We have a customer for a small teaching robot: a supplier of school lab equipment that puts it into its own course packs for technical schools. It's a four-wheeled robot run by a PIC16F84, the 18-pin chip their course and programmers are built around. It drives forward until it bumps into something, backs off, turns away from the side that touched, and carries on. It should notice walls and chair legs. Pupils must be able to follow the circuit by eye, put a meter on it and take the chip out to reprogram it. Teachers change the cells by hand and swap a worn drive with ordinary hand tools.

Plan on 1,000 a year. Each robot lives in a storage tray with 240 x 180 mm of floor and 150 mm of height, and weighs 1 kg at most with its cells. It runs at 6 V and takes about 5 W while driving, from the AA alkalines and plain C cells that schools already stock. One set should last 90 minutes of driving. Speed should be 0.2 to 0.3 m/s. Keep at least 8 mm of floor clearance for cables and carpet edges, and expect dust and hair. A jammed wheel or a wrongly connected wire must not burn anything, and one switch has to cut everything.

I want it to cost us about 60 euros without cells, with tooling spread over five years. We have milling, turning, sheet metal, plastics moulding, printing and an assembly room with soldering benches. The usual local suppliers do castings, rubber, gear cutting, springs, plating, painting and circuit boards.

**Design reasoning**

**Turning is the hard load**

I size the drive for the full 1 kg, so each wheel carries 2.5 N. Rolling takes little; turning takes more. A steered axle would need a linkage and an actuator of its own, which the cost aim doesn't favour. I turn by stopping one side, and the tyres scrub sideways.

With the axles 74 mm apart and friction of 0.8, the scrub moment is roughly 4 × 0.8 × 2.45 N × 37 mm = 290 N mm. Over a track of 146 mm, the driving side must push with 2.0 N. A wheelbase as long as the track would need twice that.

**One motor a side, geared 115 to 1**

Four motors would double the motors and their wiring. I use two bought 130-size motors, and gears tie the two wheels of a side together. At 10,000 rpm under load and with 52 mm tyres, 115 to 1 gives π × 52 × 10,000 / 115 / 60 = 237 mm/s. Two reductions, 5 × 4.6, would give 1.2 m/s, so there are three: 50/10, 50/10 and 46/10. The last pinion drives two idlers, one for each axle gear.

The motor's rated 0.7 N mm becomes 0.7 × 115 × 0.75 = 60 N mm, or 2.3 N at the tyres of one side. That covers the 2.0 N, with little to spare, but friction is assumed and rolling left out. The motor's current in a turn must be measured against its fuse. At stall a side gives about 0.3 N m. If one wheel is jammed, all of it goes through one mesh: 26 N on a module 0.5 tooth, 4.2 mm wide. With a form factor of 0.3 that is 26 / (4.2 × 0.5 × 0.3) = 41 MPa, against about 65 MPa at acetal's yield. Long and repeated stalls have to be tested.

The 4 mm steel axles run in greased plain bores in the housing. Ball bearings would add eight bought parts for loads of a few newtons.

**The same gearbox on both sides**

A mirrored pair would need a second set of moulds. It would also put both motors at the same end, where two motors with their tags need 2 × 28 = 56 mm and the covers leave 48 mm. I turn one gearbox round instead, so one motor lies ahead of the other, and a single set of moulds makes both.

The housing is black ABS with 1.5 mm walls. It dips to a 15 mm radius around each axle and rises between them. This leaves 11 mm to the floor under the axles and 20 mm between. A lip on the cover keeps hair out of the joint.

**Two packs, so the controller survives a stall**

Four cells at 1.25 V and 0.25 ohm each give 5 V behind 1 ohm. If one such pack fed everything, two stalled motors (5 / (6 / 1.4 + 1) = 0.95 A) and the coils (0.25 A) would pull it to 3.8 V even before the controller's diode, and the controller needs 4 V. So four AA cells feed the logic and four C cells feed the motors. The logic pack then leaves 5 − 0.25 − 0.7 for its diode = 4.05 V.

A double-pole slide switch cuts both packs. Each pack has a resettable fuse at its plus rivet that holds 1.1 A, and each motor has one on the board that trips at 0.6 A. The program doesn't draw these last two, or the board's other small parts.

**Relays that pupils can hear and measure**

A bipolar bridge chip would hide the current path and lose some 2 V of the 6. Four relays show it. Two switch one motor each and short it at rest; the other two reverse both motors together. The chip sits in a socket and every lead to the board ends in a screw terminal. All of this is on one single-sided board of 152 x 64 mm.

**Two decks, spaced for a C cell**

One deck could carry the C pack (60 mm) and the board (64 mm) side by side. The tyres leave 140 mm of the tray's width for them, so only 16 mm would remain for the leads and for the fingers that change the cells. I put the packs on a lower deck and the board on an upper one, so the circuit lies open on top.

A C cell leaves over the holder's 14 mm side wall: 14 + 26.2 = 40.2 mm. The board's screws end 1.4 mm below the upper deck, so I set the decks 43 mm apart. A ribbon pulls the first cell of each row out of its snap.

Both decks are 210 x 120 x 3 mm acrylic, which insulates under the bare solder joints. They are flat and change only in their holes, so laser cutting serves 1,000 a year without a mould. The tyres are as tall as the lower deck's underside, 52 mm, so they run outside it with 6 mm between.

**Bumpers and leads**

Two lever microswitches on the front edge tell left from right. Their levers reach 5.5 mm ahead of the deck and move 4 mm at the tip. After that the screwed switch body takes the blow.

The motor leads come up through a rubber bush in the lower deck. The leads to the board pass the upper deck through 4 mm holes centred 6 mm inside its edge, where an obstacle can't pinch them.

**How the pieces are made**

- Housing, cover, motor cap, gears and rims are injection moulded. The rims are nylon; the moulded gears are acetal, which runs well on steel pins. Whether rims and axle gears grip the knurled axles at 0.3 N m without splitting is still to be tried.
- The tyres are pressed in natural rubber and stretched over the rims.
- Axles, brass motor pinions and board spacers are turned; the pinions are then hobbed.
- The switch bracket is laser-cut steel with one bend.
- The circuit board is etched and drilled by a supplier, who also prints the tracks on its top. It is soldered in our assembly room.
- Motors, switches, relays, holders and fasteners are bought.

**Building and mending**

Each gearbox is built as a unit: pins, axles and gears go into the case, then the cover with its motor closes it, and the wheels are pressed on. Switches, drives and packs go on the lower deck, then the rods, the upper deck and the board. The cells go in last.

A worn drive comes off with two M3 screws from below and their nuts on the deck, once its leads are released from their terminal and drawn out.

**Against the brief**

- Size: met so far. 215.5 x 160 x 130 mm, over levers, tyres and relays. The tray leaves 24 mm of length and 20 mm of width for the bumper bar asked for below.
- Mass: estimated at 0.8 to 0.9 kg without that bar, to be weighed with it.
- Voltage: met, 6 V from each pack.
- Power: 2 × 0.28 A for the motors and 0.25 A with all four coils on make 4.9 W; to be measured.
- Speed: 0.24 m/s calculated at 6 V, to be tested. There is no speed control, so it falls as the cells tire. Missed there: 5 − 0.56 = 4.4 V gives 12,500 × 4.4 / 6 − 2,500 = 6,700 rpm under load, or 0.16 m/s. Motor and ratio must be chosen anew.
- Floor clearance: met, 11 mm at the lowest point.
- 90 minutes of driving: to be tested. The C cells must give 0.56 × 1.5 = 0.84 Ah of their nominal 3 Ah, but zinc chloride gives less at that current. The AA cells give at most 0.38 of 2.5 Ah.
- Noticing obstacles: missed in part. Walls met nearly square are sensed. **Chair legs are missed in places.** The levers leave 51 mm uncovered in the middle, and nothing guards the tyres. A wall more than about 25 degrees off square never touches a lever, and from about 8 degrees the deck's corner stops the lever short of its full travel. Two bare bought switches aren't enough: a bumper bar across the full 160 mm, wrapped round the corners, must press the lever on the side that is hit. Its travel and springing have to be worked out, and it must lie low enough for two AA cells to come out over it.
- Backing off and turning away: to be tested with the chip's program, which isn't in the model. The stopped side is held only by its shorted motor, and may creep; the turning time must allow for it.
- Jammed wheel: missed. A stalled motor draws 0.7 A on good cells, close to the 0.6 A trip point. On tired ones it draws 5 / (6 / 0.7 + 1) = 0.52 A, and the fuse may never trip. Each motor needs a thermal cut-out against its can, through an opening in its cap, with its temperature chosen by stall tests.
- Wrong wire: missed at the holders, the rest to be tested. The pack fuses protect all wiring after them. The holders' own rivets are bare and unprotected. A wire across them can burn someone, so insulating caps must cover them all. How the caps hold on the end plates and let the fuses and leads out has to be worked out: the C pack ends 3 mm inside the deck's edge, and its fuse takes 2 mm of that.
- One switch: met, it opens both packs' plus leads.
- Controller supply: 4.05 V against 4 V on tired cells is a thin margin, and the pack fuse's resistance still comes off it. A low-dropout regulator in the diode's place must be worked out.
- Chip and cells: the chip is met, it lifts out of its socket on top. The cells come out between the decks, a C cell with 1.4 mm to spare; whether fingers reach the second one in each row needs a trial.
- Using a meter: met at the terminals, whose screw heads are open from above.
- Following the circuit: to be tested with pupils. Parts and terminals lie open, but the copper tracks are on the board's underside, out of sight, so they are also printed on its top. Relays, terminals and socket hide (4 × 298 + 6 × 98 + 234) / (152 × 64) = 21% of that side, and the small parts a little more.
- Swapping a drive: met, with a screwdriver and a small spanner.
- Dust and hair: to be tested. The axle bores have no seals.
- Cost: not costed. Parts, labour and tooling over 5,000 robots must be added up against the 60 euros. The single gearbox design, plain bores and laser-cut decks serve it.

The model that follows doesn't have the bumper bar, the thermal cut-outs or the rivet caps yet. Release waits for all three, the board's undrawn parts and the open points above.

design.py (build123d, millimetres) builds the pieces and their assembly, and ends with product, the parts list, where each made piece names the folder of its shop programs. Its other words: bodies: what moves as one, the first standing still; joins: how the copies of a body hold; joints: a tree, each at 0 in the pose drawn; flexible: thin and springy; couples: gears, screws, belts and cables; rolls: how it runs on the floor; cables: drawn only; order: each copy with the way it comes from, and how far; show: about six seconds of the product at work; along: threaded on before the wire is fixed; yearly: how many are made in a year; spec: the ratings, loads, sizes and flows of such a product; drives: what moves each axis. Part 1 of 2:

FILE: design.py
"""Four-wheeled PIC bumper robot: two decks on four rods, two gearboxes, two cell packs and a relay board. It drives toward -x."""
import math

from build123d import *


# Decks and rods
DECK_L, DECK_W, DECK_T, DECK_CORNER = 210, 120, 3, 2
LOWER_Z, DECK_GAP = 52, 43
LOWER_TOP = LOWER_Z + DECK_T
UPPER_Z = LOWER_TOP + DECK_GAP
UPPER_TOP = UPPER_Z + DECK_T
ROD_X, ROD_Y = 93, 52
ROD_D, ROD_L, ROD_PITCH, ROD_HEAD_D, ROD_HEAD_H = 3.175, 69.85, 0.635, 6.4, 2.6  # 1/8-40 BSW x 2 3/4 in
ROD_NUT_AF, ROD_NUT_H = 7.94, 3.6  # 5/16 in across flats
WIDE_WASHER_D, LOCK_WASHER_D, WASHER_T = 15.5, 8.5, 1.2
M3, M3_CLEAR, M3_PITCH, M2, M2_CLEAR = 3, 3.4, 0.5, 2, 2.4
M3_WASHER, M3_SPRING_WASHER = (3.2, 7, 0.5), (3.1, 6.2, 0.8)  # ISO 7089 and DIN 127 B, under the lower deck
M2_WASHER = (2.2, 5, 0.3)  # ISO 7089
LEAD_HOLE_AT, LEAD_HOLE_D = (-20, -14), 6  # the motor leads come up here
BUSH_BORE, BUSH_GRIP, BUSH_FLANGE_D, BUSH_FLANGE_T = 4, 0.6, 9, 1.5  # a rubber bush in that hole guards them
WAY_D, FRONT_WAY, FAR_WAY_Y = 4, (-99, -32), 54  # holes that guide the leads through the upper deck, inside its outline
FAR_WAYS = {"logic plus": -66, "logic minus": -58, "motor plus": -28, "left motor": 1, "right motor": 17, "motor minus": 28}

# Board
BOARD_L, BOARD_W, BOARD_T, BOARD_HOLE = 152, 64, 1.6, 3.5
FIXING_X, FIXING_Y = 69, 28  # its screws go into threads in the upper deck at 0.1 N m: 170 N, and the threads bear 650
BOARD_SCREW_L = 18  # kept short, so that the C cells pass under their ends
SPACER_D, SPACER_L, SPACER_BORE, SPACER_CHAMFER = 5.5, 12, 3.2, 0.2
BOARD_Z = UPPER_TOP + SPACER_L
BOARD_TOP = BOARD_Z + BOARD_T
RELAY_X0, RELAY_STEP, RELAY_Y, RELAY_W, RELAY_L, RELAY_H = -16, 22, 1, 15.5, 19.2, 15.5
RELAY_RELIEF = (7, 0.6)  # between its feet
RELAYS = [(RELAY_X0 + n * RELAY_STEP, RELAY_Y) for n in range(4)]
RELAY_PINS = [((0, -8.5), 1.3), ((6.05, -6.55), 1), ((6.05, 5.65), 1.3), ((-6, 5.7), 1.3), ((-5.95, -6.55), 1)]  # SRD pattern: place and hole
CHIP_AT, DIP_PITCH, DIP_ROWS, DIP_PINS, DIP_HOLE = (-47.6, -7.2), 2.54, 7.62, 9, 0.8  # DIP-18
SOCKET_W, SOCKET_L, SOCKET_H, CHIP_W, CHIP_H, PIN_TAIL, LEG_T, LEG_GRIP = 10.2, 22.9, 4.2, 6.4, 3.4, 4, 0.25, 0.04
TERMINAL_PITCH, TERMINAL_FRONT, TERMINAL_BACK, TERMINAL_WIRE_Z, TERMINAL_HOLE = 5, 4.6, 5.2, 4, 1.3
FRONT_TERMINAL_H, MOTOR_TERMINAL_H = 11.4, 13.8
FRONT_TERMINAL_X, FAR_TERMINAL_X0, FAR_TERMINAL_STEP, FAR_TERMINAL_Y = -60, -22, 23.5, 23
TERMINALS = {"J1": (FRONT_TERMINAL_X, 13, -90), "J2": (FRONT_TERMINAL_X, 1.5, -90), "J3": (FRONT_TERMINAL_X, -10, -90),  # logic pack, right and left bumper
             **{name: (FAR_TERMINAL_X0 + n * FAR_TERMINAL_STEP, FAR_TERMINAL_Y, 180) for n, name in enumerate(("J4", "J5", "J6"))}}  # left and right motor, motor pack

# Wheels: z runs outward from the tyre's middle plane
TYRE_D, TYRE_W, TYRE_ROOT_D, TYRE_STRETCH = 52, 14, 43, 1
HOLLOW_D, HOLLOW_W, HOLLOW_DEPTH = 33, 3.6, 10.6  # a ring-shaped hollow, open toward the gearbox
LUGS, LUG_FOOT_R, LUG_FOOT, LUG_TIP, LUG_NOTCH = 24, 18.5, (4.4, 11), (2.2, 6), (1.2, 3.2)  # round the tyre and across it; notch depth and width
RIM_D, RIM_W, RIM_RING_ID, RIM_BARREL_ID = 23, 14, 18, 20
RIM_RIB_D, RIM_RIB_W = 25.6, 7  # lies in a groove in the tyre's bore
SPOKES, SPOKE_BACK, SPOKE_ROOT_W, SPOKE_TIP_W, SPOKE_SIDE, SPOKE_RIDGE = 5, 3, 5.6, 2.4, 1.3, 3.2
HUB_D, HUB_CAP_D, HUB_CAP_Z = 7, 4.4, 6.6
WHEELBASE, TRACK = 74, 146
AXLE_X, AXLE_Z = WHEELBASE / 2, TYRE_D / 2
SPOKE_ANGLES, LUG_ANGLE = (46, 30), 11.5

# Gears, module 0.5, 50/10 x 50/10 x 46/10 = 115 to 1
MODULE, PRESSURE_ANGLE, SHIFT, BACKLASH = 0.5, 20, 0.35, 0.07
PINION_TEETH, WHEEL_TEETH, AXLE_TEETH = 10, 50, 46
MESH_SET = 0.05  # the pins stand this much closer, since the load takes up the play in the bores
STAGE = MODULE * (PINION_TEETH + WHEEL_TEETH) / 2 - MESH_SET
LAST_STAGE = MODULE * (WHEEL_TEETH + AXLE_TEETH) / 2
RATIO = (WHEEL_TEETH / PINION_TEETH) ** 2 * AXLE_TEETH / PINION_TEETH
CLUSTER_FACE, CLUSTER_L, IDLER_FACE, IDLER_L, AXLE_GEAR_L, PINION_L = 2.5, 8.5, 4.2, 5.1, 8, 6.5
PINION_TIP_D = 6  # the motor's pinion is topped, so that it passes the cover's hole with its motor; contact ratio 1.28
GEAR_WEB, GEAR_RIM, GEAR_HUB_D, AXLE_HUB_D, COLLAR_D, COLLAR_H = 1.5, 1.4, 5, 6.4, 6.8, 1.35
PIN_D, PIN_L, GEAR_BORE, PINION_BORE, PINION_CHAMFER = 2, 20, 2.15, 2, 0.15
AXLE_D, AXLE_L, SEAT_D, SEAT_L, SEAT_BORE, TIP_D, TIP_L, AXLE_CHAMFER = 4, 48, 3, 13, 2.98, 2.6, 6, 0.3
KNURL_PITCH, KNURL_DEPTH = 0.6, 0.15  # DIN 82 RAA, rolled full: its crests stand at 3.18 to 3.3 and bite into the hubs of wheel and gear
LEAD_IN, END_PLAY, INSIDE_R = 0.3, 0.2, 0.5

# Gearbox: x along the robot, y up from the axles, z from the case's rim toward the wheels; both sides take the same one
CASE_Y, CASE_DEPTH, WALL, DRAFT, BOSS_DRAFT = 25.5, 19.5, 1.5, 1, 0.5
CASE_FACE = CASE_DEPTH + WALL
MOUNT_TOP = LOWER_Z - AXLE_Z
CASE_TOP, CASE_BELLY, CASE_ROOF_X, CASE_SHOULDER, WELL_R = MOUNT_TOP - 0.5, -6, 31, 21.5, 15
END_ANGLE, RAMP_ANGLE, CASE_CORNER = 15, 240, 8  # where the end wall and the belly's ramp leave the axle well
FLANGE_L, FLANGE_TIP_L, FLANGE_END, FLANGE_T, GUSSET_X, GUSSET_T, GUSSET_H = 50, 46, 32.5, 2, 21, 1.2, 9
MOUNT_X, MOUNT_Y = 16, 51
TUBE_D, TUBE_END, JOURNAL_L, JOURNAL_BORE, RELIEF_BORE, INNER_BORE = 8, 37, 5, 4.15, 4.6, 2.75  # greased plain bores
RIB_T, RIB_H, RIB_SHORT, RIB_LONG = 1.1, 13, 12.5, 21  # ribs that tie each tube to the walls
BOSS_D, PILOT_D, PILOT_DEPTH, CORE_HOLE_D, TAPPING_CLEAR, BOSS_INSET = 4.8, 1.65, 9, 2.4, 2.6, 3.5
COVER_SCREW_L, CAP_SCREW_L = 9.5, 6.5
LIP_H, LIP_T, LIP_PLAY, PIN_BOSS_H, PIN_SINK, PIN_PLAY, PIN_SLOT = 1.2, 1, 0.2, 1.5, 0.5, 0.1, 2.3
FIRST_Z = PIN_BOSS_H + END_PLAY
SECOND_Z = FIRST_Z + IDLER_L + END_PLAY
GEAR_END = SECOND_Z + CLUSTER_L
THRUST_Z = GEAR_END + END_PLAY
PIN_Y = math.sqrt(LAST_STAGE ** 2 - (AXLE_X - STAGE) ** 2)
PINS = [(STAGE, PIN_Y), (0, PIN_Y), (-STAGE, PIN_Y)]
AXLES = [(AXLE_X, 0), (-AXLE_X, 0)]
WHEEL_Z = TRACK / 2 - CASE_Y
HUB_BACK = GEAR_END + AXLE_L - 2 * SEAT_L - WHEEL_Z

# Motor, size 130 with its tags on the end face, in its cradle
MOTOR_D, MOTOR_FLATS, MOTOR_L, MOTOR_END_L, MOTOR_BOSS_D, MOTOR_BOSS_H = 20.1, 15.1, 25, 5, 6.1, 1.6
MOTOR_SHAFT_D, MOTOR_SHAFT_L, MOTOR_KNURL_D, MOTOR_KNURL_L, MOTOR_TAB_X, MOTOR_TAB_L = 2, 9, 2.02, 6, 6.6, 3
MOTOR_ANGLE, MOTOR_TURN = 15, 70
PINION_Z = MOTOR_SHAFT_L - WALL - PINION_L  # flush with the shaft's end, where a flat ram stops
CRADLE_H, CRADLE_PLAY, CAP_PLAY, EAR_Y, EAR_D, CAP_SLOT, CAP_HUB_HOLE = 6, 0.1, 0.35, 12, 5.6, (17, 7), 10.6
CAP_DEPTH = MOTOR_L - CRADLE_H + END_PLAY

# Cell holders: the cells lie along y, at their largest diameter
AA_D, AA_L, AA_PIP = 14.5, 50.3, (5.1, 1.2)  # IEC R6
C_D, C_L, C_PIP = 26.2, 49.6, (7, 1.6)  # IEC R14
AA_HOLDER_W, AA_HOLDER_L, AA_CORNER, AA_PITCH, AA_PLATE, AA_SCREW_Y = 33, 58, 7, 16.5, 1.5, 16
C_HOLDER_H, C_HOLDER_L, C_PITCH, C_PLATE, C_SIDE_H, C_SCREW_Y = 32, 108, 28, 2, 14, 13.5
AA_AT, AA_TURN, C_AT = (-62.5, 7), 8, (55, 3)
HOLDER_FLOOR, CELL_PLAY, CONTACT_T = 1.2, 0.1, 0.5
# Springs: largest coil, wire and free length. The shortest IEC cells (49.2 and 48.6) press them in by 3.2, with 4 N (AA) and 5 N (C); the longest with 6 and 10 N
AA_SPRING, C_SPRING = (7, 0.5, 8), (10, 0.7, 9)
SPRING_DRAWN_IN = 0.3  # they are drawn as fitted, this far into the cell
AA_RIVET_D, C_RIVET_D, RIVET_H, FINGER_W, AA_FINGER_REACH, C_RIB_H = 6.5, 8, 0.8, 12, 2.6, 23.6
AA_SLOT_AT, AA_SLOT = (14.8, 24), (1, 5)
RIBBON_Y, RIBBON_W, RIBBON_T, RIBBON_POST_T = -36, 8, 0.2, 1  # pulls the first cell of each C row out of its snap
FUSE_D, FUSE_T, FUSE_PITCH, FUSE_LEG_D, FUSE_REACH = 8, 2, 5.1, 0.5, 8  # a resettable fuse on each pack's plus rivet
AA_CELLS = [(sx * AA_PITCH / 2, AA_HOLDER_W / 2 + sz * AA_PITCH / 2, sx * sz) for sx, sz in ((-1, -1), (-1, 1), (1, 1), (1, -1))]  # x, z, and the way the plus pole points
C_CELLS = [(sx * C_PITCH / 2, C_HOLDER_H / 2, -sx) for sx in (-1, 1)]

# Switches: each bumper is screwed to the lower deck through its case, which takes the blow once the lever is down
BUMPER_L, BUMPER_H, BUMPER_T, BUMPER_BELOW, BUMPER_HOLE_PITCH, BUMPER_SCREW_L = 19.8, 10.2, 6.4, 2.9, 9.5, 12
LEVER_HINGE, LEVER_L, LEVER_W, LEVER_SLOPE, LEVER_TRAVEL, PLUNGER_X = (-8.6, 7.6), 22, 3.6, 12.5, 10.5, -2.5
BUMPER_TABS, BUMPER_TAB_L, BUMPER_EYE = (-8, 0.8, 8), 6.4, 4.2  # common, normally open, normally closed
BUMPER_X, BUMPER_Y = -98, 34
POWER_L, POWER_H, POWER_DEPTH, POWER_PLATE_L, POWER_PLATE_T, POWER_HOLE_PITCH = 23, 13, 8, 38, 0.8, 30
POWER_COLLAR_D, POWER_COLLAR_L, POWER_SCREW_L = 4.4, 2, 6  # its ears are tapped M3
KNOB_W, KNOB_L, KNOB_TRAVEL, LUG_STEP, LUG_ROWS, LUG_L = 5.5, 7, 5, 7.5, 7, 5
POWER_AT, POWER_Z = (-50, 59), 9.5
BRACKET_L, BRACKET_H, BRACKET_FOOT, BRACKET_T, BRACKET_BEND, BRACKET_CORNER = 40, 16, 13, 1, 1, 2  # the angle that holds the power switch
BRACKET_HOLE_Y, BRACKET_WINDOW, WINDOW_CORNER = -8, (KNOB_W + KNOB_TRAVEL + 1.5, KNOB_W + 1.5), 0.5
WIRE_D = 1.2

UP = (Align.CENTER, Align.CENTER, Align.MIN)
DOWN = (Align.CENTER, Align.CENTER, Align.MAX)


def polar(origin, radius, angle):
    return origin[0] + radius * math.cos(math.radians(angle)), origin[1] + radius * math.sin(math.radians(angle))


def corners(x, y):
    return [(-x, -y), (x, -y), (-x, y), (x, y)]


def lean(length, angle=DRAFT):
    return length * math.tan(math.radians(angle))


def core_pin(d, depth):
    """A moulded hole, d wide at its far end, with draft toward its mouth at z = 0."""
    with BuildPart() as hole:
        Cone(d / 2 + lean(depth, BOSS_DRAFT), d / 2, depth, align=UP)
    return hole.part


MOTOR_AT = polar(PINS[0], STAGE + MESH_SET, MOTOR_ANGLE)
CAP_SCREWS = [polar(MOTOR_AT, EAR_Y, MOTOR_TURN + way * 90) for way in (1, -1)]
# Cover screws: where each stands, and the way to the wall that its boss leans on
BOSSES = [(polar(polar(AXLES[0], WELL_R - BOSS_INSET, angle), along, angle + 90), angle) for angle, along in ((END_ANGLE, 12), (RAMP_ANGLE, -10.2))]
BOSSES += [((-x, y), 180 - angle) for (x, y), angle in BOSSES]
COVER_SCREWS = [at for at, _ in BOSSES]
AA_PLACE = Location((*AA_AT, LOWER_TOP), (0, 0, AA_TURN))
C_PLACE = Location((*C_AT, LOWER_TOP))
HOLDER_SCREWS = [tuple((place * Pos(0, way * y)).position)[:2] for place, y in ((AA_PLACE, AA_SCREW_Y), (C_PLACE, C_SCREW_Y)) for way in (-1, 1)]
BRACKET_SCREWS = [(POWER_AT[0] + way * POWER_HOLE_PITCH / 2, POWER_AT[1] + BRACKET_HOLE_Y) for way in (-1, 1)]
BUMPER_SCREWS = [(BUMPER_X, side * BUMPER_Y + way * BUMPER_HOLE_PITCH / 2) for side in (-1, 1) for way in (-1, 1)]
LOWER_HOLES = ([(at, M3_CLEAR) for at in corners(ROD_X, ROD_Y) + corners(MOUNT_X, MOUNT_Y) + HOLDER_SCREWS + BRACKET_SCREWS]
               + [(at, M2_CLEAR) for at in BUMPER_SCREWS] + [(LEAD_HOLE_AT, LEAD_HOLE_D)])
FIXINGS = corners(FIXING_X, FIXING_Y)
UPPER_HOLES = [(at, M3_CLEAR) for at in corners(ROD_X, ROD_Y)] + [(at, WAY_D) for at in [FRONT_WAY] + [(x, FAR_WAY_Y) for x in FAR_WAYS.values()]]


# ---------------------------------------------------------------- frame

def deck(holes):
    with BuildPart() as plate:
        with BuildSketch():
            RectangleRounded(DECK_L, DECK_W, DECK_CORNER)
            for at, d in holes:
                with Locations(at):
                    Circle(d / 2, mode=Mode.SUBTRACT)
        extrude(amount=DECK_T)
    return plate.part


def make_lower_deck():
    return deck(LOWER_HOLES)


def make_upper_deck():
    return deck(UPPER_HOLES + [(at, M3) for at in FIXINGS])


def make_switch_bracket():
    """An angle: the foot lies on z = 0, and the switch's face plate bears on the upright at y = 0."""
    with BuildPart() as bracket:
        with BuildSketch(Plane.YZ) as section:
            Polygon((-BRACKET_FOOT, 0), (BRACKET_T, 0), (BRACKET_T, BRACKET_H), (0, BRACKET_H), (0, BRACKET_T), (-BRACKET_FOOT, BRACKET_T), align=None)
            fillet(section.vertices().sort_by_distance((0, BRACKET_T))[0], BRACKET_BEND)
            fillet(section.vertices().sort_by_distance((BRACKET_T, 0))[0], BRACKET_BEND + BRACKET_T)
        extrude(amount=BRACKET_L / 2, both=True)
        fillet(bracket.edges().filter_by(Axis.Z).group_by(Axis.Y)[0] + bracket.edges().filter_by(Axis.Y).group_by(Axis.Z)[-1], BRACKET_CORNER)
        with BuildSketch(Plane.XZ), Locations((0, POWER_Z)):
            RectangleRounded(*BRACKET_WINDOW, WINDOW_CORNER)
            with GridLocations(POWER_HOLE_PITCH, 1, 2, 1):
                Circle(M3_CLEAR / 2)
        extrude(amount=-BRACKET_T, mode=Mode.SUBTRACT)
        with Locations((0, BRACKET_HOLE_Y)), GridLocations(POWER_HOLE_PITCH, 1, 2, 1):
            Hole(M3_CLEAR / 2)
    return bracket.part


def make_spacer():
    with BuildPart() as spacer:
        Cylinder(SPACER_D / 2, SPACER_L, align=UP)
        chamfer(spacer.edges().filter_by(GeomType.CIRCLE), SPACER_CHAMFER)
        Hole(SPACER_BORE / 2)
    return spacer.part


def make_board():
    with BuildPart() as board:
        with BuildSketch():
            Rectangle(BOARD_L, BOARD_W)
            with Locations(*FIXINGS):
                Circle(BOARD_HOLE / 2, mode=Mode.SUBTRACT)
            with Locations(*[Location((x, y), turn) for x, y, turn in TERMINALS.values()]), GridLocations(TERMINAL_PITCH, 1, 2, 1):
                Circle(TERMINAL_HOLE / 2, mode=Mode.SUBTRACT)
            with Locations(CHIP_AT), GridLocations(DIP_ROWS, DIP_PITCH, 2, DIP_PINS):
                Circle(DIP_HOLE / 2, mode=Mode.SUBTRACT)
            for at, d in RELAY_PINS:
                with Locations(*RELAYS), Locations(at):
                    Circle(d / 2, mode=Mode.SUBTRACT)
        extrude(amount=BOARD_T)
    return board.part


# ---------------------------------------------------------------- gearbox

def case_outline(inset=0):
    """The gearbox seen from the side: flat roof, sloping shoulders, two axle wells and a raised belly."""
    end, ramp = polar(AXLES[0], WELL_R, END_ANGLE), polar(AXLES[0], WELL_R, RAMP_ANGLE)
    shoulder = (end[0] - lean(CASE_SHOULDER - end[1], END_ANGLE), CASE_SHOULDER)
    belly = (ramp[0] - lean(CASE_BELLY - ramp[1], RAMP_ANGLE), CASE_BELLY)
    roof, well = (CASE_ROOF_X, CASE_TOP), (AXLE_X, -WELL_R)

    def mirrored(*points):
        return [(-x, y) for x, y in points]

    with BuildSketch() as outline:
        with BuildLine():
            ThreePointArc(ramp, well, end)
            FilletPolyline(end, shoulder, roof, *mirrored(roof, shoulder, end), radius=CASE_CORNER)
            ThreePointArc(*mirrored(end, well, ramp))
            FilletPolyline(*mirrored(ramp, belly), belly, ramp, radius=CASE_CORNER)
        make_face()
        if inset:
            offset(amount=-inset)
    return outline.sketch


def boss_outline(grow=0):
    """A screw boss and its tie to the wall, which lies toward +x."""
    with BuildSketch() as outline:
        Circle(BOSS_D / 2 + grow)
        Rectangle(BOSS_INSET - WALL / 2, BOSS_D + 2 * grow, align=(Align.MIN, Align.CENTER))
    return outline.sketch


def motor_outline(grow=0):
    with BuildSketch() as outline:
        Circle(MOTOR_D / 2 + grow)
        Rectangle(2 * MOTOR_D, MOTOR_FLATS + 2 * grow, mode=Mode.INTERSECT)
    return outline.sketch


def make_gear_case():
    with BuildPart() as case:
        extrude(case_outline(), CASE_FACE, taper=DRAFT)
        fillet(case.faces().sort_by(Axis.Z)[-1].edges(), WALL)
        # Mounting flange; its top and holes are formed by a slide, so that it lies flat on the deck
        with BuildSketch(Plane.XZ.offset(-MOUNT_TOP)):
            Polygon((-FLANGE_L / 2, 0), (FLANGE_L / 2, 0), (FLANGE_TIP_L / 2, FLANGE_END), (-FLANGE_TIP_L / 2, FLANGE_END), align=None)
        extrude(amount=FLANGE_T + 1)
        with BuildSketch(Plane.YZ):
            under, z = MOUNT_TOP - FLANGE_T, MOUNT_Y - CASE_Y
            Polygon((under - FLANGE_T, CASE_FACE), (under - lean(z - CASE_FACE, BOSS_DRAFT), CASE_FACE), (under + lean(FLANGE_END - z, BOSS_DRAFT), FLANGE_END), (under - FLANGE_T, FLANGE_END), align=None)
        extrude(amount=FLANGE_L / 2, both=True, mode=Mode.SUBTRACT)
        for x in (-GUSSET_X, 0, GUSSET_X):
            for z, height, t in ((CASE_FACE - 0.5, GUSSET_H, GUSSET_T), (FLANGE_END - 1, 0.6, GUSSET_T - 0.2)):
                with BuildSketch(Plane.XY.offset(z)), Locations((x, under + 0.5)):
                    Rectangle(t, height, align=(Align.CENTER, Align.MAX))
            loft()
        with Locations(*[Location((way * MOUNT_X, MOUNT_TOP, MOUNT_Y - CASE_Y), (90, 0, 0)) for way in (-1, 1)]):
            Cylinder(M3_CLEAR / 2, 2 * FLANGE_T + 1, mode=Mode.SUBTRACT)
        # The gears' room
        extrude(case_outline(WALL), CASE_DEPTH, taper=DRAFT, mode=Mode.SUBTRACT)
        fillet(case.faces().filter_by(Plane.XY).filter_by_position(Axis.Z, CASE_DEPTH - 0.1, CASE_DEPTH + 0.1).edges(), INSIDE_R)
        # Screw bosses, cored from outside
        with BuildSketch(Plane.XY.offset(CASE_DEPTH)):
            for at, angle in BOSSES:
                with Locations(Location(at, angle)):
                    add(boss_outline())
        extrude(amount=-CASE_DEPTH, taper=BOSS_DRAFT)
        with Locations(*COVER_SCREWS):
            add(core_pin(PILOT_D, PILOT_DEPTH), mode=Mode.SUBTRACT)
            with Locations((0, 0, PILOT_DEPTH + WALL)):
                Cone(CORE_HOLE_D / 2 - 0.15, CORE_HOLE_D / 2, CASE_DEPTH - PILOT_DEPTH, align=UP, mode=Mode.SUBTRACT)
        # Seats of the gear pins: a push fit, and the cover shuts them in
        with Locations(*[(x, y, THRUST_Z) for x, y in PINS]):
            Cone(BOSS_D / 2, BOSS_D / 2 + 0.1, CASE_DEPTH - THRUST_Z, align=UP)
            Cylinder(PIN_D / 2, PIN_L - PIN_SINK + END_PLAY - THRUST_Z, align=UP, mode=Mode.SUBTRACT)
            Cone(PIN_D / 2 + LEAD_IN, PIN_D / 2, LEAD_IN, align=UP, mode=Mode.SUBTRACT)
        # Axle tubes, ribbed outside, which bear at their outer ends only
        with BuildPart(mode=Mode.PRIVATE) as ribs:
            for angle, reach in ((0, RIB_SHORT), (90, RIB_LONG), (180, RIB_SHORT), (270, RIB_SHORT)):
                for z, length, t in ((CASE_FACE, reach, RIB_T), (CASE_FACE + RIB_H, TUBE_D / 2 - 0.5, RIB_T - 0.3)):
                    with BuildSketch(Plane(Location((0, 0, z), (0, 0, angle)))):
                        Rectangle(length, t, align=(Align.MIN, Align.CENTER))
                loft(ruled=True)
        with Locations(*AXLES):
            add(ribs.part)
            with Locations((0, 0, THRUST_Z)):
                Cone(TUBE_D / 2 - 0.1, TUBE_D / 2, CASE_DEPTH - THRUST_Z, align=UP)
            with Locations((0, 0, CASE_FACE)):
                Cone(TUBE_D / 2, TUBE_D / 2 - lean(TUBE_END - CASE_FACE), TUBE_END - CASE_FACE, align=UP)
            with Locations((0, 0, THRUST_Z)):
                Cone(RELIEF_BORE / 2 + 0.15, RELIEF_BORE / 2, TUBE_END - JOURNAL_L - THRUST_Z, align=UP, mode=Mode.SUBTRACT)
            with Locations((0, 0, TUBE_END - JOURNAL_L)):
                Cone(RELIEF_BORE / 2, JOURNAL_BORE / 2, LEAD_IN, align=UP, mode=Mode.SUBTRACT)
                add(core_pin(JOURNAL_BORE, JOURNAL_L), mode=Mode.SUBTRACT)
    return case.part


def make_gear_cover():
    with BuildPart() as cover:
        extrude(case_outline(), -WALL, taper=DRAFT)
        # The lip centres it in the case and keeps lint out
        with BuildSketch():
            add(case_outline(WALL + LIP_PLAY))
            add(case_outline(WALL + LIP_PLAY + LIP_T), mode=Mode.SUBTRACT)
            for at, angle in BOSSES:
                with Locations(Location(at, angle)):
                    add(boss_outline(LEAD_IN), mode=Mode.SUBTRACT)
        extrude(amount=LIP_H, taper=3)
        # Seats of the pins; a half post beside two of them keeps their gears in place
        with Locations(*PINS):
            Cone(BOSS_D / 2 + 0.1, BOSS_D / 2, LIP_H, align=UP)
        with Locations((*PINS[0], LIP_H)):
            Cone(BOSS_D / 2, BOSS_D / 2 - 0.1, PIN_BOSS_H - LIP_H, align=UP)
        for at, top in ((PINS[1], SECOND_Z - END_PLAY), (PINS[2], GEAR_END - IDLER_L - END_PLAY)):
            with BuildSketch(Plane.XY.offset(LIP_H)), Locations(at):
                Circle(BOSS_D / 2 - 0.05)
                Rectangle(BOSS_D, BOSS_D, align=(Align.MIN, Align.CENTER), mode=Mode.SUBTRACT)
            extrude(amount=top - LIP_H, taper=BOSS_DRAFT)
        with BuildSketch(Plane.XY.offset(-PIN_SINK - PIN_PLAY)):  # the pin beside the motor locates; slots take the other two
            with Locations(PINS[0]):
                Circle((PIN_D + PIN_PLAY) / 2)
            with Locations(*PINS[1:]):
                SlotOverall(PIN_SLOT, PIN_D + PIN_PLAY)
        extrude(amount=CASE_DEPTH, mode=Mode.SUBTRACT)
        with Locations(*PINS):
            with Locations((0, 0, LIP_H - LEAD_IN)):
                Cone((PIN_D + PIN_PLAY) / 2, PIN_D / 2 + 0.2, LEAD_IN, align=UP, mode=Mode.SUBTRACT)
            with Locations((0, 0, LIP_H)):
                Cone(PIN_D / 2 + 0.2, PIN_D / 2 + 0.35, CASE_DEPTH, align=UP, mode=Mode.SUBTRACT)
        # Inner axle bearings, open so that a press can back the axle
        bearing_top = GEAR_END - AXLE_GEAR_L - END_PLAY
        with Locations(*AXLES):
            Cone(AXLE_HUB_D / 2 + lean(bearing_top), AXLE_HUB_D / 2, bearing_top, align=UP)
            with Locations((0, 0, bearing_top)):
                add(core_pin(INNER_BORE, bearing_top + WALL), rotation=(180, 0, 0), mode=Mode.SUBTRACT)
                Cone(INNER_BORE / 2, INNER_BORE / 2 + LEAD_IN, LEAD_IN, align=DOWN, mode=Mode.SUBTRACT)
        # Motor cradle with the cap's two bosses
        seat = Plane(Location((*MOTOR_AT, -WALL), (0, 0, MOTOR_TURN)))
        with BuildSketch(seat):
            add(motor_outline(CRADLE_PLAY + WALL + 0.2))
            SlotCenterToCenter(2 * EAR_Y, BOSS_D, rotation=90)
        extrude(amount=-CRADLE_H, taper=BOSS_DRAFT)
        with BuildSketch(seat.offset(-CRADLE_H)):
            add(motor_outline(CRADLE_PLAY + lean(CRADLE_H, BOSS_DRAFT)))
        extrude(amount=CRADLE_H, taper=BOSS_DRAFT, mode=Mode.SUBTRACT)
        with Locations(MOTOR_AT):
            Cylinder(MOTOR_BOSS_D / 2 + 0.05, 2 * WALL, mode=Mode.SUBTRACT)
            with Locations((0, 0, -WALL)):
                Cone(MOTOR_BOSS_D / 2 + 0.05 + LEAD_IN, MOTOR_BOSS_D / 2 + 0.05, LEAD_IN, align=UP, mode=Mode.SUBTRACT)
        with Locations(*[(x, y, -WALL - CRADLE_H) for x, y in CAP_SCREWS]):
            add(core_pin(PILOT_D, CRADLE_H), mode=Mode.SUBTRACT)
        with Locations(*COVER_SCREWS):
            Cylinder(TAPPING_CLEAR / 2, 2 * WALL, mode=Mode.SUBTRACT)
    return cover.part


def make_motor_cap():
    with BuildPart() as cap:
        extrude(motor_outline(CAP_PLAY + WALL), CAP_DEPTH + WALL, taper=BOSS_DRAFT)
        fillet(cap.faces().sort_by(Axis.Z)[-1].edges(), 1)
        with BuildSketch():
            SlotCenterToCenter(2 * EAR_Y, EAR_D, rotation=90)
        extrude(amount=WALL, taper=DRAFT)
        extrude(motor_outline(CAP_PLAY), CAP_DEPTH, taper=BOSS_DRAFT, mode=Mode.SUBTRACT)
        fillet(cap.faces().filter_by(Plane.XY).sort_by(Axis.Z)[-2].edges(), INSIDE_R)
        with BuildSketch(Plane.XY.offset(CAP_DEPTH)):  # for the motor's tags, and a rear bearing hub of up to 10
            SlotOverall(*CAP_SLOT)
            Circle(CAP_HUB_HOLE / 2)
        extrude(amount=WALL, mode=Mode.SUBTRACT)
        with Locations((0, EAR_Y), (0, -EAR_Y)):
            Cylinder(TAPPING_CLEAR / 2, WALL, align=UP, mode=Mode.SUBTRACT)
    return cap.part


def gear_outline(teeth, shift, backlash=0, tip_d=None):
    """Involute teeth, the first one on +x; tip_d tops them."""
    alpha, pitch_r = math.radians(PRESSURE_ANGLE), MODULE * teeth / 2
    base_r, tip_r, root_r = pitch_r * math.cos(alpha), tip_d / 2 if tip_d else pitch_r + MODULE * (1 + shift), pitch_r - MODULE * (1.25 - shift)
    thickness = MODULE * (math.pi / 2 + 2 * shift * math.tan(alpha)) - backlash

    def half_angle(r):
        beta = math.acos(min(base_r / r, 1))
        return math.degrees(thickness / (2 * pitch_r) + math.tan(alpha) - alpha - math.tan(beta) + beta)

    start, step = max(base_r, root_r), 360 / teeth
    flank = [(r, half_angle(r)) for r in (start + (tip_r - start) * f for f in (0, 0.15, 0.4, 0.7, 1))]
    foot = flank[0][1]
    with BuildSketch() as outline:
        with BuildLine():
            for k in range(teeth):
                def at(r, angle):
                    return polar((0, 0), r, k * step + angle)
                Spline(*[at(r, -a) for r, a in flank])
                ThreePointArc(at(tip_r, -flank[-1][1]), at(tip_r, 0), at(tip_r, flank[-1][1]))
                Spline(*[at(r, a) for r, a in flank[::-1]])
                ThreePointArc(at(start, foot), at(root_r if start > root_r else root_r - 0.05, step / 2), at(start, step - foot))
        make_face()
    return outline.sketch


def spur_wheel(teeth, shift, backlash, face, hub_d):
    """A toothed rim on a thin web, flat at z = 0."""
    with BuildPart() as wheel:
        extrude(gear_outline(teeth, shift, backlash), face, dir=(0, 0, 1))
        inside = MODULE * (teeth / 2 - 1.25 + shift) - GEAR_RIM
        with BuildSketch(Plane.XZ) as recess:
            Polygon((hub_d / 2 + 0.2, GEAR_WEB), (inside - 0.2, GEAR_WEB), (inside, face), (hub_d / 2, face), align=None)
            fillet(recess.vertices().group_by(Axis.Y)[0], INSIDE_R)
        revolve(axis=Axis.Z, mode=Mode.SUBTRACT)
    return wheel.part


def bore(d, length, lead_in=LEAD_IN):
    """A through bore with a lead-in at each end."""
    with BuildPart() as tool:
        with BuildSketch(Plane.XZ):
            Polygon((0, 0), (d / 2 + lead_in / 2, 0), (d / 2, lead_in), (d / 2, length - lead_in), (d / 2 + lead_in / 2, length), (0, length), align=None)
        revolve(axis=Axis.Z)
    return tool.part


def make_pinion():
    with BuildPart() as pinion:
        extrude(gear_outline(PINION_TEETH, SHIFT, tip_d=PINION_TIP_D), PINION_L, dir=(0, 0, 1))
        Hole(PINION_BORE / 2)
        chamfer(pinion.edges().filter_by(GeomType.CIRCLE).filter_by(lambda edge: edge.is_closed), PINION_CHAMFER)
    return pinion.part


def make_cluster_gear():
    with BuildPart() as gear:
        add(spur_wheel(WHEEL_TEETH, -SHIFT, BACKLASH, CLUSTER_FACE, COLLAR_D))
        with Locations((0, 0, CLUSTER_FACE)):  # backs the pinion's teeth
            Cone(COLLAR_D / 2, COLLAR_D / 2 - 0.1, COLLAR_H, align=UP)
        extrude(gear_outline(PINION_TEETH, SHIFT), CLUSTER_L, dir=(0, 0, 1))
        add(bore(GEAR_BORE, CLUSTER_L), mode=Mode.SUBTRACT)
    return gear.part


def make_idler_gear():
    with BuildPart() as gear:
        add(spur_wheel(WHEEL_TEETH, -SHIFT, BACKLASH, IDLER_FACE, GEAR_HUB_D))
        with Locations((0, 0, IDLER_FACE)):
            Cone(GEAR_HUB_D / 2, GEAR_HUB_D / 2 - 0.1, IDLER_L - IDLER_FACE, align=UP)
        add(bore(GEAR_BORE, IDLER_L), mode=Mode.SUBTRACT)
    return gear.part


def make_axle_gear():
    with BuildPart() as gear:
        add(spur_wheel(AXLE_TEETH, SHIFT, 0, IDLER_FACE, AXLE_HUB_D))
        with Locations((0, 0, IDLER_FACE)):
            Cone(AXLE_HUB_D / 2, AXLE_HUB_D / 2 - 0.1, AXLE_GEAR_L - IDLER_FACE, align=UP)
        add(bore(SEAT_BORE, AXLE_GEAR_L), mode=Mode.SUBTRACT)
    return gear.part


def make_axle():
    """Both ends alike: a plain tip, a knurled seat and a shoulder, for the gear and for the wheel."""
    end = [(0, 0), (TIP_D / 2 - AXLE_CHAMFER, 0), (TIP_D / 2, AXLE_CHAMFER), (TIP_D / 2, TIP_L), (SEAT_D / 2, TIP_L + LEAD_IN), (SEAT_D / 2, SEAT_L),
           (AXLE_D / 2 - 0.2, SEAT_L), (AXLE_D / 2, SEAT_L + 0.2)]
    with BuildPart() as axle:
        with BuildSketch(Plane.XZ):
            Polygon(*end, *[(r, AXLE_L - z) for r, z in end[::-1]], align=None)
        revolve(axis=Axis.Z)
    return axle.part


# ---------------------------------------------------------------- wheel

def make_rim():
    r, back = RIM_D / 2, 1 - RIM_W / 2
    with BuildPart() as rim:
        with BuildSketch(Plane.XZ):
            Polygon((RIM_RING_ID / 2, SPOKE_BACK), (RIM_BARREL_ID / 2, SPOKE_BACK), (RIM_BARREL_ID / 2 + 0.2, back), (r - 0.05, back), (r, -RIM_RIB_W / 2), (RIM_RIB_D / 2 - 0.1, -RIM_RIB_W / 2),
                    (RIM_RIB_D / 2, 0), (RIM_RIB_D / 2 - 0.1, RIM_RIB_W / 2), (r, RIM_RIB_W / 2), (r - 0.05, RIM_W / 2), (RIM_RING_ID / 2 + 0.2, RIM_W / 2), align=None)
        revolve(axis=Axis.Z)
        fillet(rim.faces().sort_by(Axis.Z)[-1].edges(), 0.5)
        # Five ridged spokes that narrow toward the ring
        with BuildPart(mode=Mode.PRIVATE) as spoke:
            for x, w in ((1, SPOKE_ROOT_W), (RIM_BARREL_ID / 2 - 0.2, SPOKE_TIP_W)):
                with BuildSketch(Plane.YZ.offset(x)):
                    Polygon((-w / 2, SPOKE_BACK), (w / 2, SPOKE_BACK), (w / 2 - 0.1, SPOKE_BACK + SPOKE_SIDE), (0, SPOKE_BACK + SPOKE_RIDGE), (0.1 - w / 2, SPOKE_BACK + SPOKE_SIDE), align=None)
            loft(ruled=True)
        with PolarLocations(0, SPOKES):
            add(spoke.part)
        with Locations((0, 0, SPOKE_BACK)):
            Cone(HUB_CAP_D / 2 + 0.4, HUB_CAP_D / 2 - 0.2, HUB_CAP_Z - SPOKE_BACK, align=UP)
            Cone(HUB_D / 2 - lean(SPOKE_BACK - HUB_BACK, BOSS_DRAFT), HUB_D / 2, SPOKE_BACK - HUB_BACK, align=DOWN)
        with Locations((0, 0, HUB_CAP_Z)):
            Cone(0.6, 1, 0.6, align=DOWN, mode=Mode.SUBTRACT)
        with Locations((0, 0, HUB_BACK)):
            Cylinder(SEAT_BORE / 2, SEAT_L - TIP_L + LEAD_IN, align=UP, mode=Mode.SUBTRACT)
            add(core_pin(TIP_D + 0.05, SEAT_L + 0.8), mode=Mode.SUBTRACT)
            Cone(SEAT_BORE / 2 + LEAD_IN / 2, SEAT_BORE / 2, LEAD_IN, align=UP, mode=Mode.SUBTRACT)
    return rim.part


def make_tyre():
    middle = (TYRE_ROOT_D - TYRE_W) / 2
    with BuildPart() as tyre:
        with BuildSketch(Plane.XZ), Locations((middle, 0)):
            Circle(TYRE_W / 2)
        revolve(axis=Axis.Z)
        with BuildPart(mode=Mode.PRIVATE) as lug:
            for r, size in ((LUG_FOOT_R, LUG_FOOT), (TYRE_D / 2, LUG_TIP)):
                with BuildSketch(Plane.YZ.offset(r)):
                    Rectangle(*size)
            loft(ruled=True)
            with BuildSketch(Plane.XZ):  # the notch leaves two knobs on each lug
                Polygon((TYRE_D / 2 - LUG_NOTCH[0], 0), (TYRE_D / 2, -LUG_NOTCH[1] / 2), (TYRE_D / 2, LUG_NOTCH[1] / 2), align=None)
            extrude(amount=LUG_FOOT[0], both=True, mode=Mode.SUBTRACT)
        with PolarLocations(0, LUGS):
            add(lug.part)
        with BuildSketch(Plane.XZ), Locations((HOLLOW_D / 2, -TYRE_W / 2)):
            SlotOverall(2 * HOLLOW_DEPTH, HOLLOW_W, rotation=90)
        revolve(axis=Axis.Z, mode=Mode.SUBTRACT)
        Cylinder((RIM_D - TYRE_STRETCH) / 2, TYRE_W, mode=Mode.SUBTRACT)
        Cylinder((RIM_RIB_D - TYRE_STRETCH) / 2, RIM_RIB_W, mode=Mode.SUBTRACT)
    return tyre.part


# ---------------------------------------------------------------- bought: motor and switches

def make_motor():
    with BuildPart() as motor:
        extrude(motor_outline(), MOTOR_END_L - MOTOR_L)
        fillet(motor.faces().sort_by(Axis.Z)[-1].edges(), 0.9)
        extrude(motor_outline(-0.5), -MOTOR_L)  # brush cap
        Cylinder(MOTOR_BOSS_D / 2, MOTOR_BOSS_H, align=UP)
        Cylinder(MOTOR_SHAFT_D / 2 + 0.02, 2 * MOTOR_BOSS_H + 2, mode=Mode.SUBTRACT)
        with Locations((0, 0, -MOTOR_L)):
            Cylinder(MOTOR_BOSS_D / 2, MOTOR_TAB_L / 2, align=DOWN)  # rear bearing
            with GridLocations(2 * MOTOR_TAB_X, 1, 2, 1):
                Box(0.4, 2, MOTOR_TAB_L, align=DOWN)
    return motor.part


def make_motor_shaft():
    with BuildPart() as shaft:
        with Locations((0, 0, MOTOR_SHAFT_L)):
            Cylinder(MOTOR_SHAFT_D / 2, MOTOR_SHAFT_L + MOTOR_BOSS_H + 0.9, align=DOWN)
            Cylinder(MOTOR_KNURL_D / 2, MOTOR_KNURL_L, align=DOWN)  # knurled for the pinion
        chamfer(shaft.edges().group_by(Axis.Z)[-1], 0.2)
    return shaft.part


def make_suppression_capacitor():
    """A ceramic disc whose legs span the motor's tags."""
    with BuildPart() as capacitor:
        with Locations((0, 0, -1)):
            Cylinder(2.5, 2.2)
        fillet(capacitor.edges().filter_by(GeomType.CIRCLE), 0.9)
        with Locations((0, 0, -0.2)):
            Cylinder(0.25, 2 * MOTOR_TAB_X - 0.4, rotation=(0, 90, 0))
    return capacitor.part


def make_bumper_switch():
    top = BUMPER_H - BUMPER_BELOW
    with BuildPart() as case:
        with Locations((0, top - BUMPER_H / 2)):
            Box(BUMPER_L, BUMPER_H, BUMPER_T)
        chamfer(case.edges().filter_by(Axis.Z), 0.4)
        with GridLocations(BUMPER_HOLE_PITCH, 1, 2, 1):
            Cylinder(2.35 / 2, BUMPER_T, mode=Mode.SUBTRACT)
        with Locations((PLUNGER_X, top - 1.4)):  # the plunger's guide
            Box(2.9, 2.8, 2.1, mode=Mode.SUBTRACT)
        with Locations(LEVER_HINGE):
            Cylinder(0.65, LEVER_W + 0.2, mode=Mode.SUBTRACT)
        with BuildSketch(Plane.XY.offset(BUMPER_T / 2 - 1.2)), Locations((0, top - BUMPER_H / 2)):  # seam of case and cover
            Rectangle(BUMPER_L, BUMPER_H)
            Rectangle(BUMPER_L - 0.4, BUMPER_H - 0.4, mode=Mode.SUBTRACT)
        extrude(amount=0.15, mode=Mode.SUBTRACT)
    return case.part


def make_bumper_lever():
    under, foot = LEVER_HINGE[1] + lean(PLUNGER_X - LEVER_HINGE[0], LEVER_SLOPE) - 0.1, BUMPER_H - BUMPER_BELOW - 1
    with BuildPart() as lever:
        with Locations(Location(LEVER_HINGE, LEVER_SLOPE)):
            Cylinder(0.6, LEVER_W)
            Box(LEVER_L, 0.3, LEVER_W, align=(Align.MIN, Align.CENTER, Align.CENTER))
        with Locations((PLUNGER_X, (under + foot) / 2)):
            Cylinder(1, under - foot, rotation=(90, 0, 0))
    return lever.part


def make_bumper_terminals():
    with BuildPart() as tabs:
        with Locations(*[(x, -BUMPER_BELOW) for x in BUMPER_TABS]):
            Box(0.5, BUMPER_TAB_L, 3.2, align=(Align.CENTER, Align.MAX, Align.CENTER))
            with Locations((0, -BUMPER_EYE)):
                Cylinder(0.8, 2, rotation=(0, 90, 0), mode=Mode.SUBTRACT)
    return tabs.part


def make_power_switch():
    """Face plate at y = 0, the body behind it."""
    behind = (Align.CENTER, Align.MAX, Align.CENTER)
    with BuildPart() as switch:
        with BuildSketch(Plane.XZ):
            RectangleRounded(POWER_PLATE_L, POWER_H - 3, 2)
        extrude(amount=POWER_PLATE_T)
        with Locations(Plane.XZ), GridLocations(POWER_HOLE_PITCH, 1, 2, 1):
            Cylinder(POWER_COLLAR_D / 2, POWER_COLLAR_L, align=UP)
            Cylinder(M3 / 2, POWER_COLLAR_L, align=UP, mode=Mode.SUBTRACT)
        Box(POWER_L, POWER_DEPTH, POWER_H, align=behind)
        Box(KNOB_W + KNOB_TRAVEL + 0.1, 3, KNOB_W + 0.2, align=behind, mode=Mode.SUBTRACT)
        with BuildSketch(Plane.XZ.offset(POWER_DEPTH)), GridLocations(LUG_STEP, LUG_ROWS, 3, 2):
            Rectangle(2.4, 0.5)
        extrude(amount=LUG_L)
    return switch.part


def make_power_switch_knob():
    with BuildPart() as knob:
        with Locations((KNOB_TRAVEL / 2, KNOB_L, 0)):
            Box(KNOB_W, KNOB_L + 2.95, KNOB_W, align=(Align.CENTER, Align.MAX, Align.CENTER))
            with GridLocations(1.6, 1, 3, 1):  # grip
                Cylinder(0.4, KNOB_W, mode=Mode.SUBTRACT)
    return knob.part


# ---------------------------------------------------------------- bought: on the board

def make_terminal_block(height):
    """Two poles; the wires enter from -y."""
    with BuildPart() as housing:
        with BuildSketch(Plane.YZ):
            Polygon((-TERMINAL_FRONT, 0), (TERMINAL_BACK, 0), (TERMINAL_BACK, 8), (TERMINAL_BACK - 0.6, height), (0.6 - TERMINAL_FRONT, height), (-TERMINAL_FRONT, 8), align=None)
        extrude(amount=TERMINAL_PITCH, both=True)
        with GridLocations(TERMINAL_PITCH, 1, 2, 1):
            with Locations((0, -TERMINAL_FRONT, 1.5)):  # room for the clamp, open to the wire
                Box(3.8, TERMINAL_FRONT + 2.4, 5.5, align=(Align.CENTER, Align.MIN, Align.MIN), mode=Mode.SUBTRACT)
            with Locations((0, 0, 7)):
                Cylinder(1.85, height, align=UP, mode=Mode.SUBTRACT)
            Cylinder(0.55, 4, mode=Mode.SUBTRACT)
    return housing.part


def make_terminal_clamps(height):
    with BuildPart() as clamps:
        with GridLocations(TERMINAL_PITCH, 1, 2, 1):
            with Locations((0, 0, 1.5)):
                Box(3.8, 4.8, 5.5, align=UP)
                Cylinder(0.5, PIN_TAIL + 1.5, align=DOWN)
            with Locations((0, 0, TERMINAL_WIRE_Z)):
                Box(2.6, 6, 3, mode=Mode.SUBTRACT)
            with Locations((0, 0, TERMINAL_WIRE_Z + WIRE_D / 2)):  # the screw, down on the wire
                Cylinder(1.25, height - 8, align=UP)
            with Locations((0, 0, height - 1.5)):
                Cylinder(1.75, 2.2, align=DOWN)
                Box(4, 0.6, 1.6, mode=Mode.SUBTRACT)
    return clamps.part


def make_relay():
    with BuildPart() as relay:
        Box(RELAY_W, RELAY_L, RELAY_H, align=UP)
        fillet(relay.edges().filter_by(Axis.Z) + relay.edges().group_by(Axis.Z)[-1], 0.5)
        Box(RELAY_RELIEF[0], RELAY_L, RELAY_RELIEF[1], align=UP, mode=Mode.SUBTRACT)
        for at, d in RELAY_PINS:
            with Locations((*at, RELAY_RELIEF[1])):
                Cylinder(d / 2 - 0.15, PIN_TAIL + RELAY_RELIEF[1], align=DOWN)
    return relay.part


def make_chip_socket():
    with BuildPart() as socket:
        Box(SOCKET_W, SOCKET_L, SOCKET_H, align=UP)
        chamfer(socket.edges().filter_by(Axis.Y).group_by(Axis.Z)[-1], 0.5)
        with GridLocations(DIP_ROWS, DIP_PITCH, 2, DIP_PINS):
            Cylinder(0.25, PIN_TAIL, align=DOWN)
            with Locations((0, 0, SOCKET_H)):
                Box(LEG_T - LEG_GRIP, 1.2, 3, align=DOWN, mode=Mode.SUBTRACT)
    return socket.part


def make_controller():
    with BuildPart() as chip:
        Box(CHIP_W, SOCKET_L - 0.4, CHIP_H, align=UP)
        chamfer(chip.edges().filter_by(Axis.Y), 0.3)
        with Locations((0, SOCKET_L / 2, CHIP_H)):  # the notch at pin 1
            Cylinder(1.1, 1.6, mode=Mode.SUBTRACT)
        with Locations((0, 0, CHIP_H / 2)):
            with GridLocations(1, DIP_PITCH, 1, DIP_PINS):
                Box(DIP_ROWS, 1.2, LEG_T, align=DOWN)
            with GridLocations(DIP_ROWS, DIP_PITCH, 2, DIP_PINS):
                Box(LEG_T, 1.2, CHIP_H / 2 + 2.8, align=DOWN)
    return chip.part


# ---------------------------------------------------------------- bought: cells and holders

def cell(d, length, pip):
    with BuildPart() as can:
        Cylinder(d / 2, length - pip[1], align=UP)
        chamfer(can.edges().filter_by(GeomType.CIRCLE), 0.4)
        Cylinder(pip[0] / 2, length, align=UP)
    return can.part


def make_aa_cell():
    return cell(AA_D, AA_L, AA_PIP)


def make_c_cell():
    return cell(C_D, C_L, C_PIP)


def rivet_places(cells):
    """Each spring is riveted to its end plate, and so is the plus terminal: x, z and the end."""
    return [(x, z, -way) for x, z, way in cells] + [(*cells[0][:2], 1)]


def contacts(cells, length, plate, stack, rivet_d, coil_d, wire):
    """Conical springs, plus pads, the strips that put the cells in series, and the rivets."""
    inner = length / 2 - plate
    reach = 2 * (inner - CONTACT_T) - stack + SPRING_DRAWN_IN
    with BuildPart() as spring:
        with BuildSketch(Plane.XZ):
            turns = [(coil_d / 2 * (1 - k / 6), (reach - wire / 2) * k / 3) for k in range(4)]
            with Locations(*turns):
                Circle(wire / 2)
        revolve(axis=Axis.Z)
        with BuildSketch(Plane.XZ):
            SlotCenterPoint(((turns[0][0] + turns[-1][0]) / 2, turns[-1][1] / 2), turns[-1], wire * 0.6)
        revolve(axis=Axis.Z, revolution_arc=20)
    with BuildPart() as metal:
        for end in (-1, 1):
            with BuildSketch(Plane.XZ.offset(-end * inner)):
                with Locations(*[(x, z) for x, z, _ in cells]):
                    Circle(coil_d / 2 + 0.6)
                for (x0, z0, way), (x1, z1, _) in zip(cells, cells[1:]):
                    if end == -way:
                        with Locations(((x0 + x1) / 2, (z0 + z1) / 2)):
                            Rectangle(max(abs(x1 - x0), 3), max(abs(z1 - z0), 3))
            extrude(amount=end * CONTACT_T)
        for x, z, end in rivet_places(cells):
            with Locations(Location((x, end * inner, z), (-90 * end, 0, 0))):
                Cylinder(rivet_d / 4, plate, align=UP)
                with Locations((0, 0, plate)):  # rolled eyelet with a bright middle
                    Cylinder(rivet_d / 2, 0.2, align=UP)
                    Cone(rivet_d / 3, rivet_d / 5, RIVET_H, align=UP)
        with Locations(*[Location((x, -way * (inner - CONTACT_T), z), (-90 * way, 0, 0)) for x, z, way in cells]):
            add(spring.part)
    return metal.part

def make_aa_holder():
    with BuildPart() as holder:
        with BuildSketch(Plane.XZ), Locations((0, AA_HOLDER_W / 2)):
            RectangleRounded(AA_HOLDER_W, AA_HOLDER_W, AA_CORNER)
        extrude(amount=AA_HOLDER_L / 2, both=True)
        with BuildSketch(Plane.XZ):  # four troughs, open to the sides
            for x, z, _ in AA_CELLS:
                with Locations((x + math.copysign(AA_D / 2, x), z)):
                    SlotCenterToCenter(AA_D, AA_D + 2 * CELL_PLAY)
            with Locations(*[(way * AA_HOLDER_W / 2, AA_HOLDER_W / 2) for way in (-1, 1)]):
                Rectangle(AA_PITCH - 3, 2 * AA_HOLDER_W)
        extrude(amount=AA_HOLDER_L / 2 - AA_PLATE, both=True, mode=Mode.SUBTRACT)
        with BuildSketch(Plane.XZ):  # fingers that snap over the cells
            with Locations((0, AA_HOLDER_W / 2)):
                RectangleRounded(AA_HOLDER_W, AA_HOLDER_W, AA_CORNER)
                Rectangle(AA_PITCH + 2 * AA_FINGER_REACH, AA_HOLDER_W, mode=Mode.INTERSECT)
                Rectangle(AA_HOLDER_W, AA_PITCH, mode=Mode.SUBTRACT)
            with Locations(*[(x, z) for x, z, _ in AA_CELLS]):
                Circle(AA_D / 2 + CELL_PLAY, mode=Mode.SUBTRACT)
        extrude(amount=FINGER_W / 2, both=True)
        with Locations(*[(0, way * (AA_HOLDER_L / 2 - AA_PLATE - CONTACT_T / 2), AA_HOLDER_W / 2) for way in (-1, 1)]):  # room for the strips
            Box(AA_HOLDER_W, CONTACT_T, AA_PITCH + 4, mode=Mode.SUBTRACT)
        with Locations((0, -AA_SCREW_Y), (0, AA_SCREW_Y)):  # screw wells
            Cylinder(M3_CLEAR / 2, HOLDER_FLOOR, align=UP, mode=Mode.SUBTRACT)
            with Locations((0, 0, HOLDER_FLOOR)):
                Cylinder(3.5, AA_HOLDER_W, align=UP, mode=Mode.SUBTRACT)
        for x, z, end in rivet_places(AA_CELLS):
            with Locations(Location((x, end * AA_HOLDER_L / 2, z), (90, 0, 0))):
                Cylinder(AA_RIVET_D / 4, 2 * AA_PLATE, mode=Mode.SUBTRACT)
        for (x, z, _), d, depth in ((AA_CELLS[1], 2.4, AA_PLATE), (AA_CELLS[3], 5, 0.4)):  # the empty rivet hole and the dimple
            with Locations(Location((x, -AA_HOLDER_L / 2, z), (90, 0, 0))):
                Cylinder(d / 2, 2 * depth, mode=Mode.SUBTRACT)
        with BuildSketch(Plane.XZ.offset(AA_HOLDER_L / 2)), Locations(AA_SLOT_AT):  # slot at the end plate's edge
            SlotOverall(AA_SLOT[1], AA_SLOT[0], rotation=90)
        extrude(amount=-AA_PLATE, mode=Mode.SUBTRACT)
        with Locations(Location((AA_HOLDER_W / 2, 0, AA_HOLDER_W / 2), (90, 0, 0))):  # notch for a lead
            Cylinder(1.2, AA_HOLDER_L, mode=Mode.SUBTRACT)
    return holder.part


def make_aa_holder_contacts():
    return contacts(AA_CELLS, AA_HOLDER_L, AA_PLATE, AA_L, AA_RIVET_D, *AA_SPRING[:2])


def make_c_holder():
    inner = C_HOLDER_L / 2 - C_PLATE
    with BuildPart() as holder:
        with BuildSketch(Plane.XZ), Locations((0, C_HOLDER_H / 2)):
            SlotCenterToCenter(C_PITCH, C_HOLDER_H)
        extrude(amount=C_HOLDER_L / 2, both=True)
        with BuildSketch(Plane.XZ):
            with Locations((0, C_HOLDER_H / 2)):
                SlotCenterToCenter(C_PITCH, C_HOLDER_H - 2 * HOLDER_FLOOR)
            with Locations((0, C_SIDE_H)):
                Rectangle(3 * C_PITCH, C_HOLDER_H, align=(Align.CENTER, Align.MIN))
        extrude(amount=inner, both=True, mode=Mode.SUBTRACT)
        for y in (-42, -7, 7, 42):  # saddles under the cells
            with BuildSketch(Plane.XZ.offset(y)):
                with Locations((0, C_HOLDER_H / 2)):
                    SlotCenterToCenter(C_PITCH, C_HOLDER_H - HOLDER_FLOOR)
                Rectangle(3 * C_PITCH, 2 * C_SIDE_H, mode=Mode.INTERSECT)
                with Locations(*[(x, z) for x, z, _ in C_CELLS]):
                    Circle(C_D / 2 + CELL_PLAY, mode=Mode.SUBTRACT)
            extrude(amount=HOLDER_FLOOR / 2, both=True)
        for y in (-C_L / 2, C_L / 2):  # a finger no higher than the wall snaps each cell under the middle rib, so that it comes out below the upper deck
            with BuildSketch(Plane.XZ.offset(y)):
                with Locations(*[(x, z) for x, z, _ in C_CELLS]):
                    Circle(C_D / 2 + CELL_PLAY + HOLDER_FLOOR)
                    Circle(C_D / 2 + CELL_PLAY, mode=Mode.SUBTRACT)
                Rectangle(3 * C_PITCH, 2 * C_RIB_H, mode=Mode.INTERSECT)
                with Locations((-C_PITCH, C_SIDE_H), (C_PITCH, C_SIDE_H)):
                    Rectangle(C_PITCH, C_HOLDER_H, align=(Align.CENTER, Align.MIN), mode=Mode.SUBTRACT)
                with Locations(*[(x, 1) for x, _, _ in C_CELLS]):
                    Rectangle(6, 1.4, align=(Align.CENTER, Align.MIN))
            extrude(amount=FINGER_W / 2, both=True)
        with Locations((0, RIBBON_Y)):  # the post that the ribbon is staked to
            Box(RIBBON_POST_T, RIBBON_W, C_RIB_H, align=UP)
        with Locations((0, -C_SCREW_Y), (0, C_SCREW_Y)):
            Cylinder(M3_CLEAR / 2, HOLDER_FLOOR, align=UP, mode=Mode.SUBTRACT)
        for x, z, end in rivet_places(C_CELLS):
            with Locations(Location((x, end * C_HOLDER_L / 2, z), (90, 0, 0))):
                Cylinder(C_RIVET_D / 4, 2 * C_PLATE, mode=Mode.SUBTRACT)
    return holder.part


def make_c_holder_contacts():
    return contacts(C_CELLS, C_HOLDER_L, C_PLATE, 2 * C_L, C_RIVET_D, *C_SPRING[:2])


def make_c_holder_ribbon():
    """From the top of its post, down behind each row, under it and out over the side wall, where its end hangs."""
    x, z, r = C_PITCH / 2, C_HOLDER_H / 2, C_PITCH / 2 - RIBBON_POST_T / 2
    with BuildPart() as ribbon:
        with BuildSketch(Plane.XZ):
            with Locations((x, z)):
                Circle(r)
                Circle(r - RIBBON_T, mode=Mode.SUBTRACT)
            with Locations((0, z), (x, C_SIDE_H + RIBBON_T)):
                Rectangle(C_PITCH, C_HOLDER_H, align=(Align.MIN, Align.MIN), mode=Mode.SUBTRACT)
            inner, outer, post = x + math.sqrt(r ** 2 - (z - C_SIDE_H) ** 2) - RIBBON_T / 2, x + z, RIBBON_POST_T / 2
            Polygon((0, C_RIB_H), (post, C_RIB_H), (post, z), (post + RIBBON_T, z), (post + RIBBON_T, C_RIB_H + RIBBON_T), (0, C_RIB_H + RIBBON_T), align=None)
            Polygon((inner, C_SIDE_H), (outer, C_SIDE_H), (outer, HOLDER_FLOOR), (outer + RIBBON_T, HOLDER_FLOOR), (outer + RIBBON_T, C_SIDE_H + RIBBON_T), (inner, C_SIDE_H + RIBBON_T), align=None)
            mirror(about=Plane.YZ)
        extrude(amount=RIBBON_W / 2, both=True)
    return ribbon.part


def make_pack_fuse():
    """A coated disc that lies flat on the holder's end plate; one leg is soldered to the rivet at the origin, the other to the red lead."""
    with BuildPart() as fuse:
        with Locations(Location((FUSE_REACH, FUSE_LEG_D / 2, FUSE_PITCH / 2), (90, 0, 0))):
            Cylinder(FUSE_D / 2, FUSE_T)
        fillet(fuse.edges().filter_by(GeomType.CIRCLE), 0.7)
        with BuildSketch(Plane.YZ.offset(-1)), Locations((FUSE_LEG_D / 2, 0), (FUSE_LEG_D / 2, FUSE_PITCH)):
            Circle(FUSE_LEG_D / 2)
        extrude(amount=FUSE_REACH + 1)
    return fuse.part
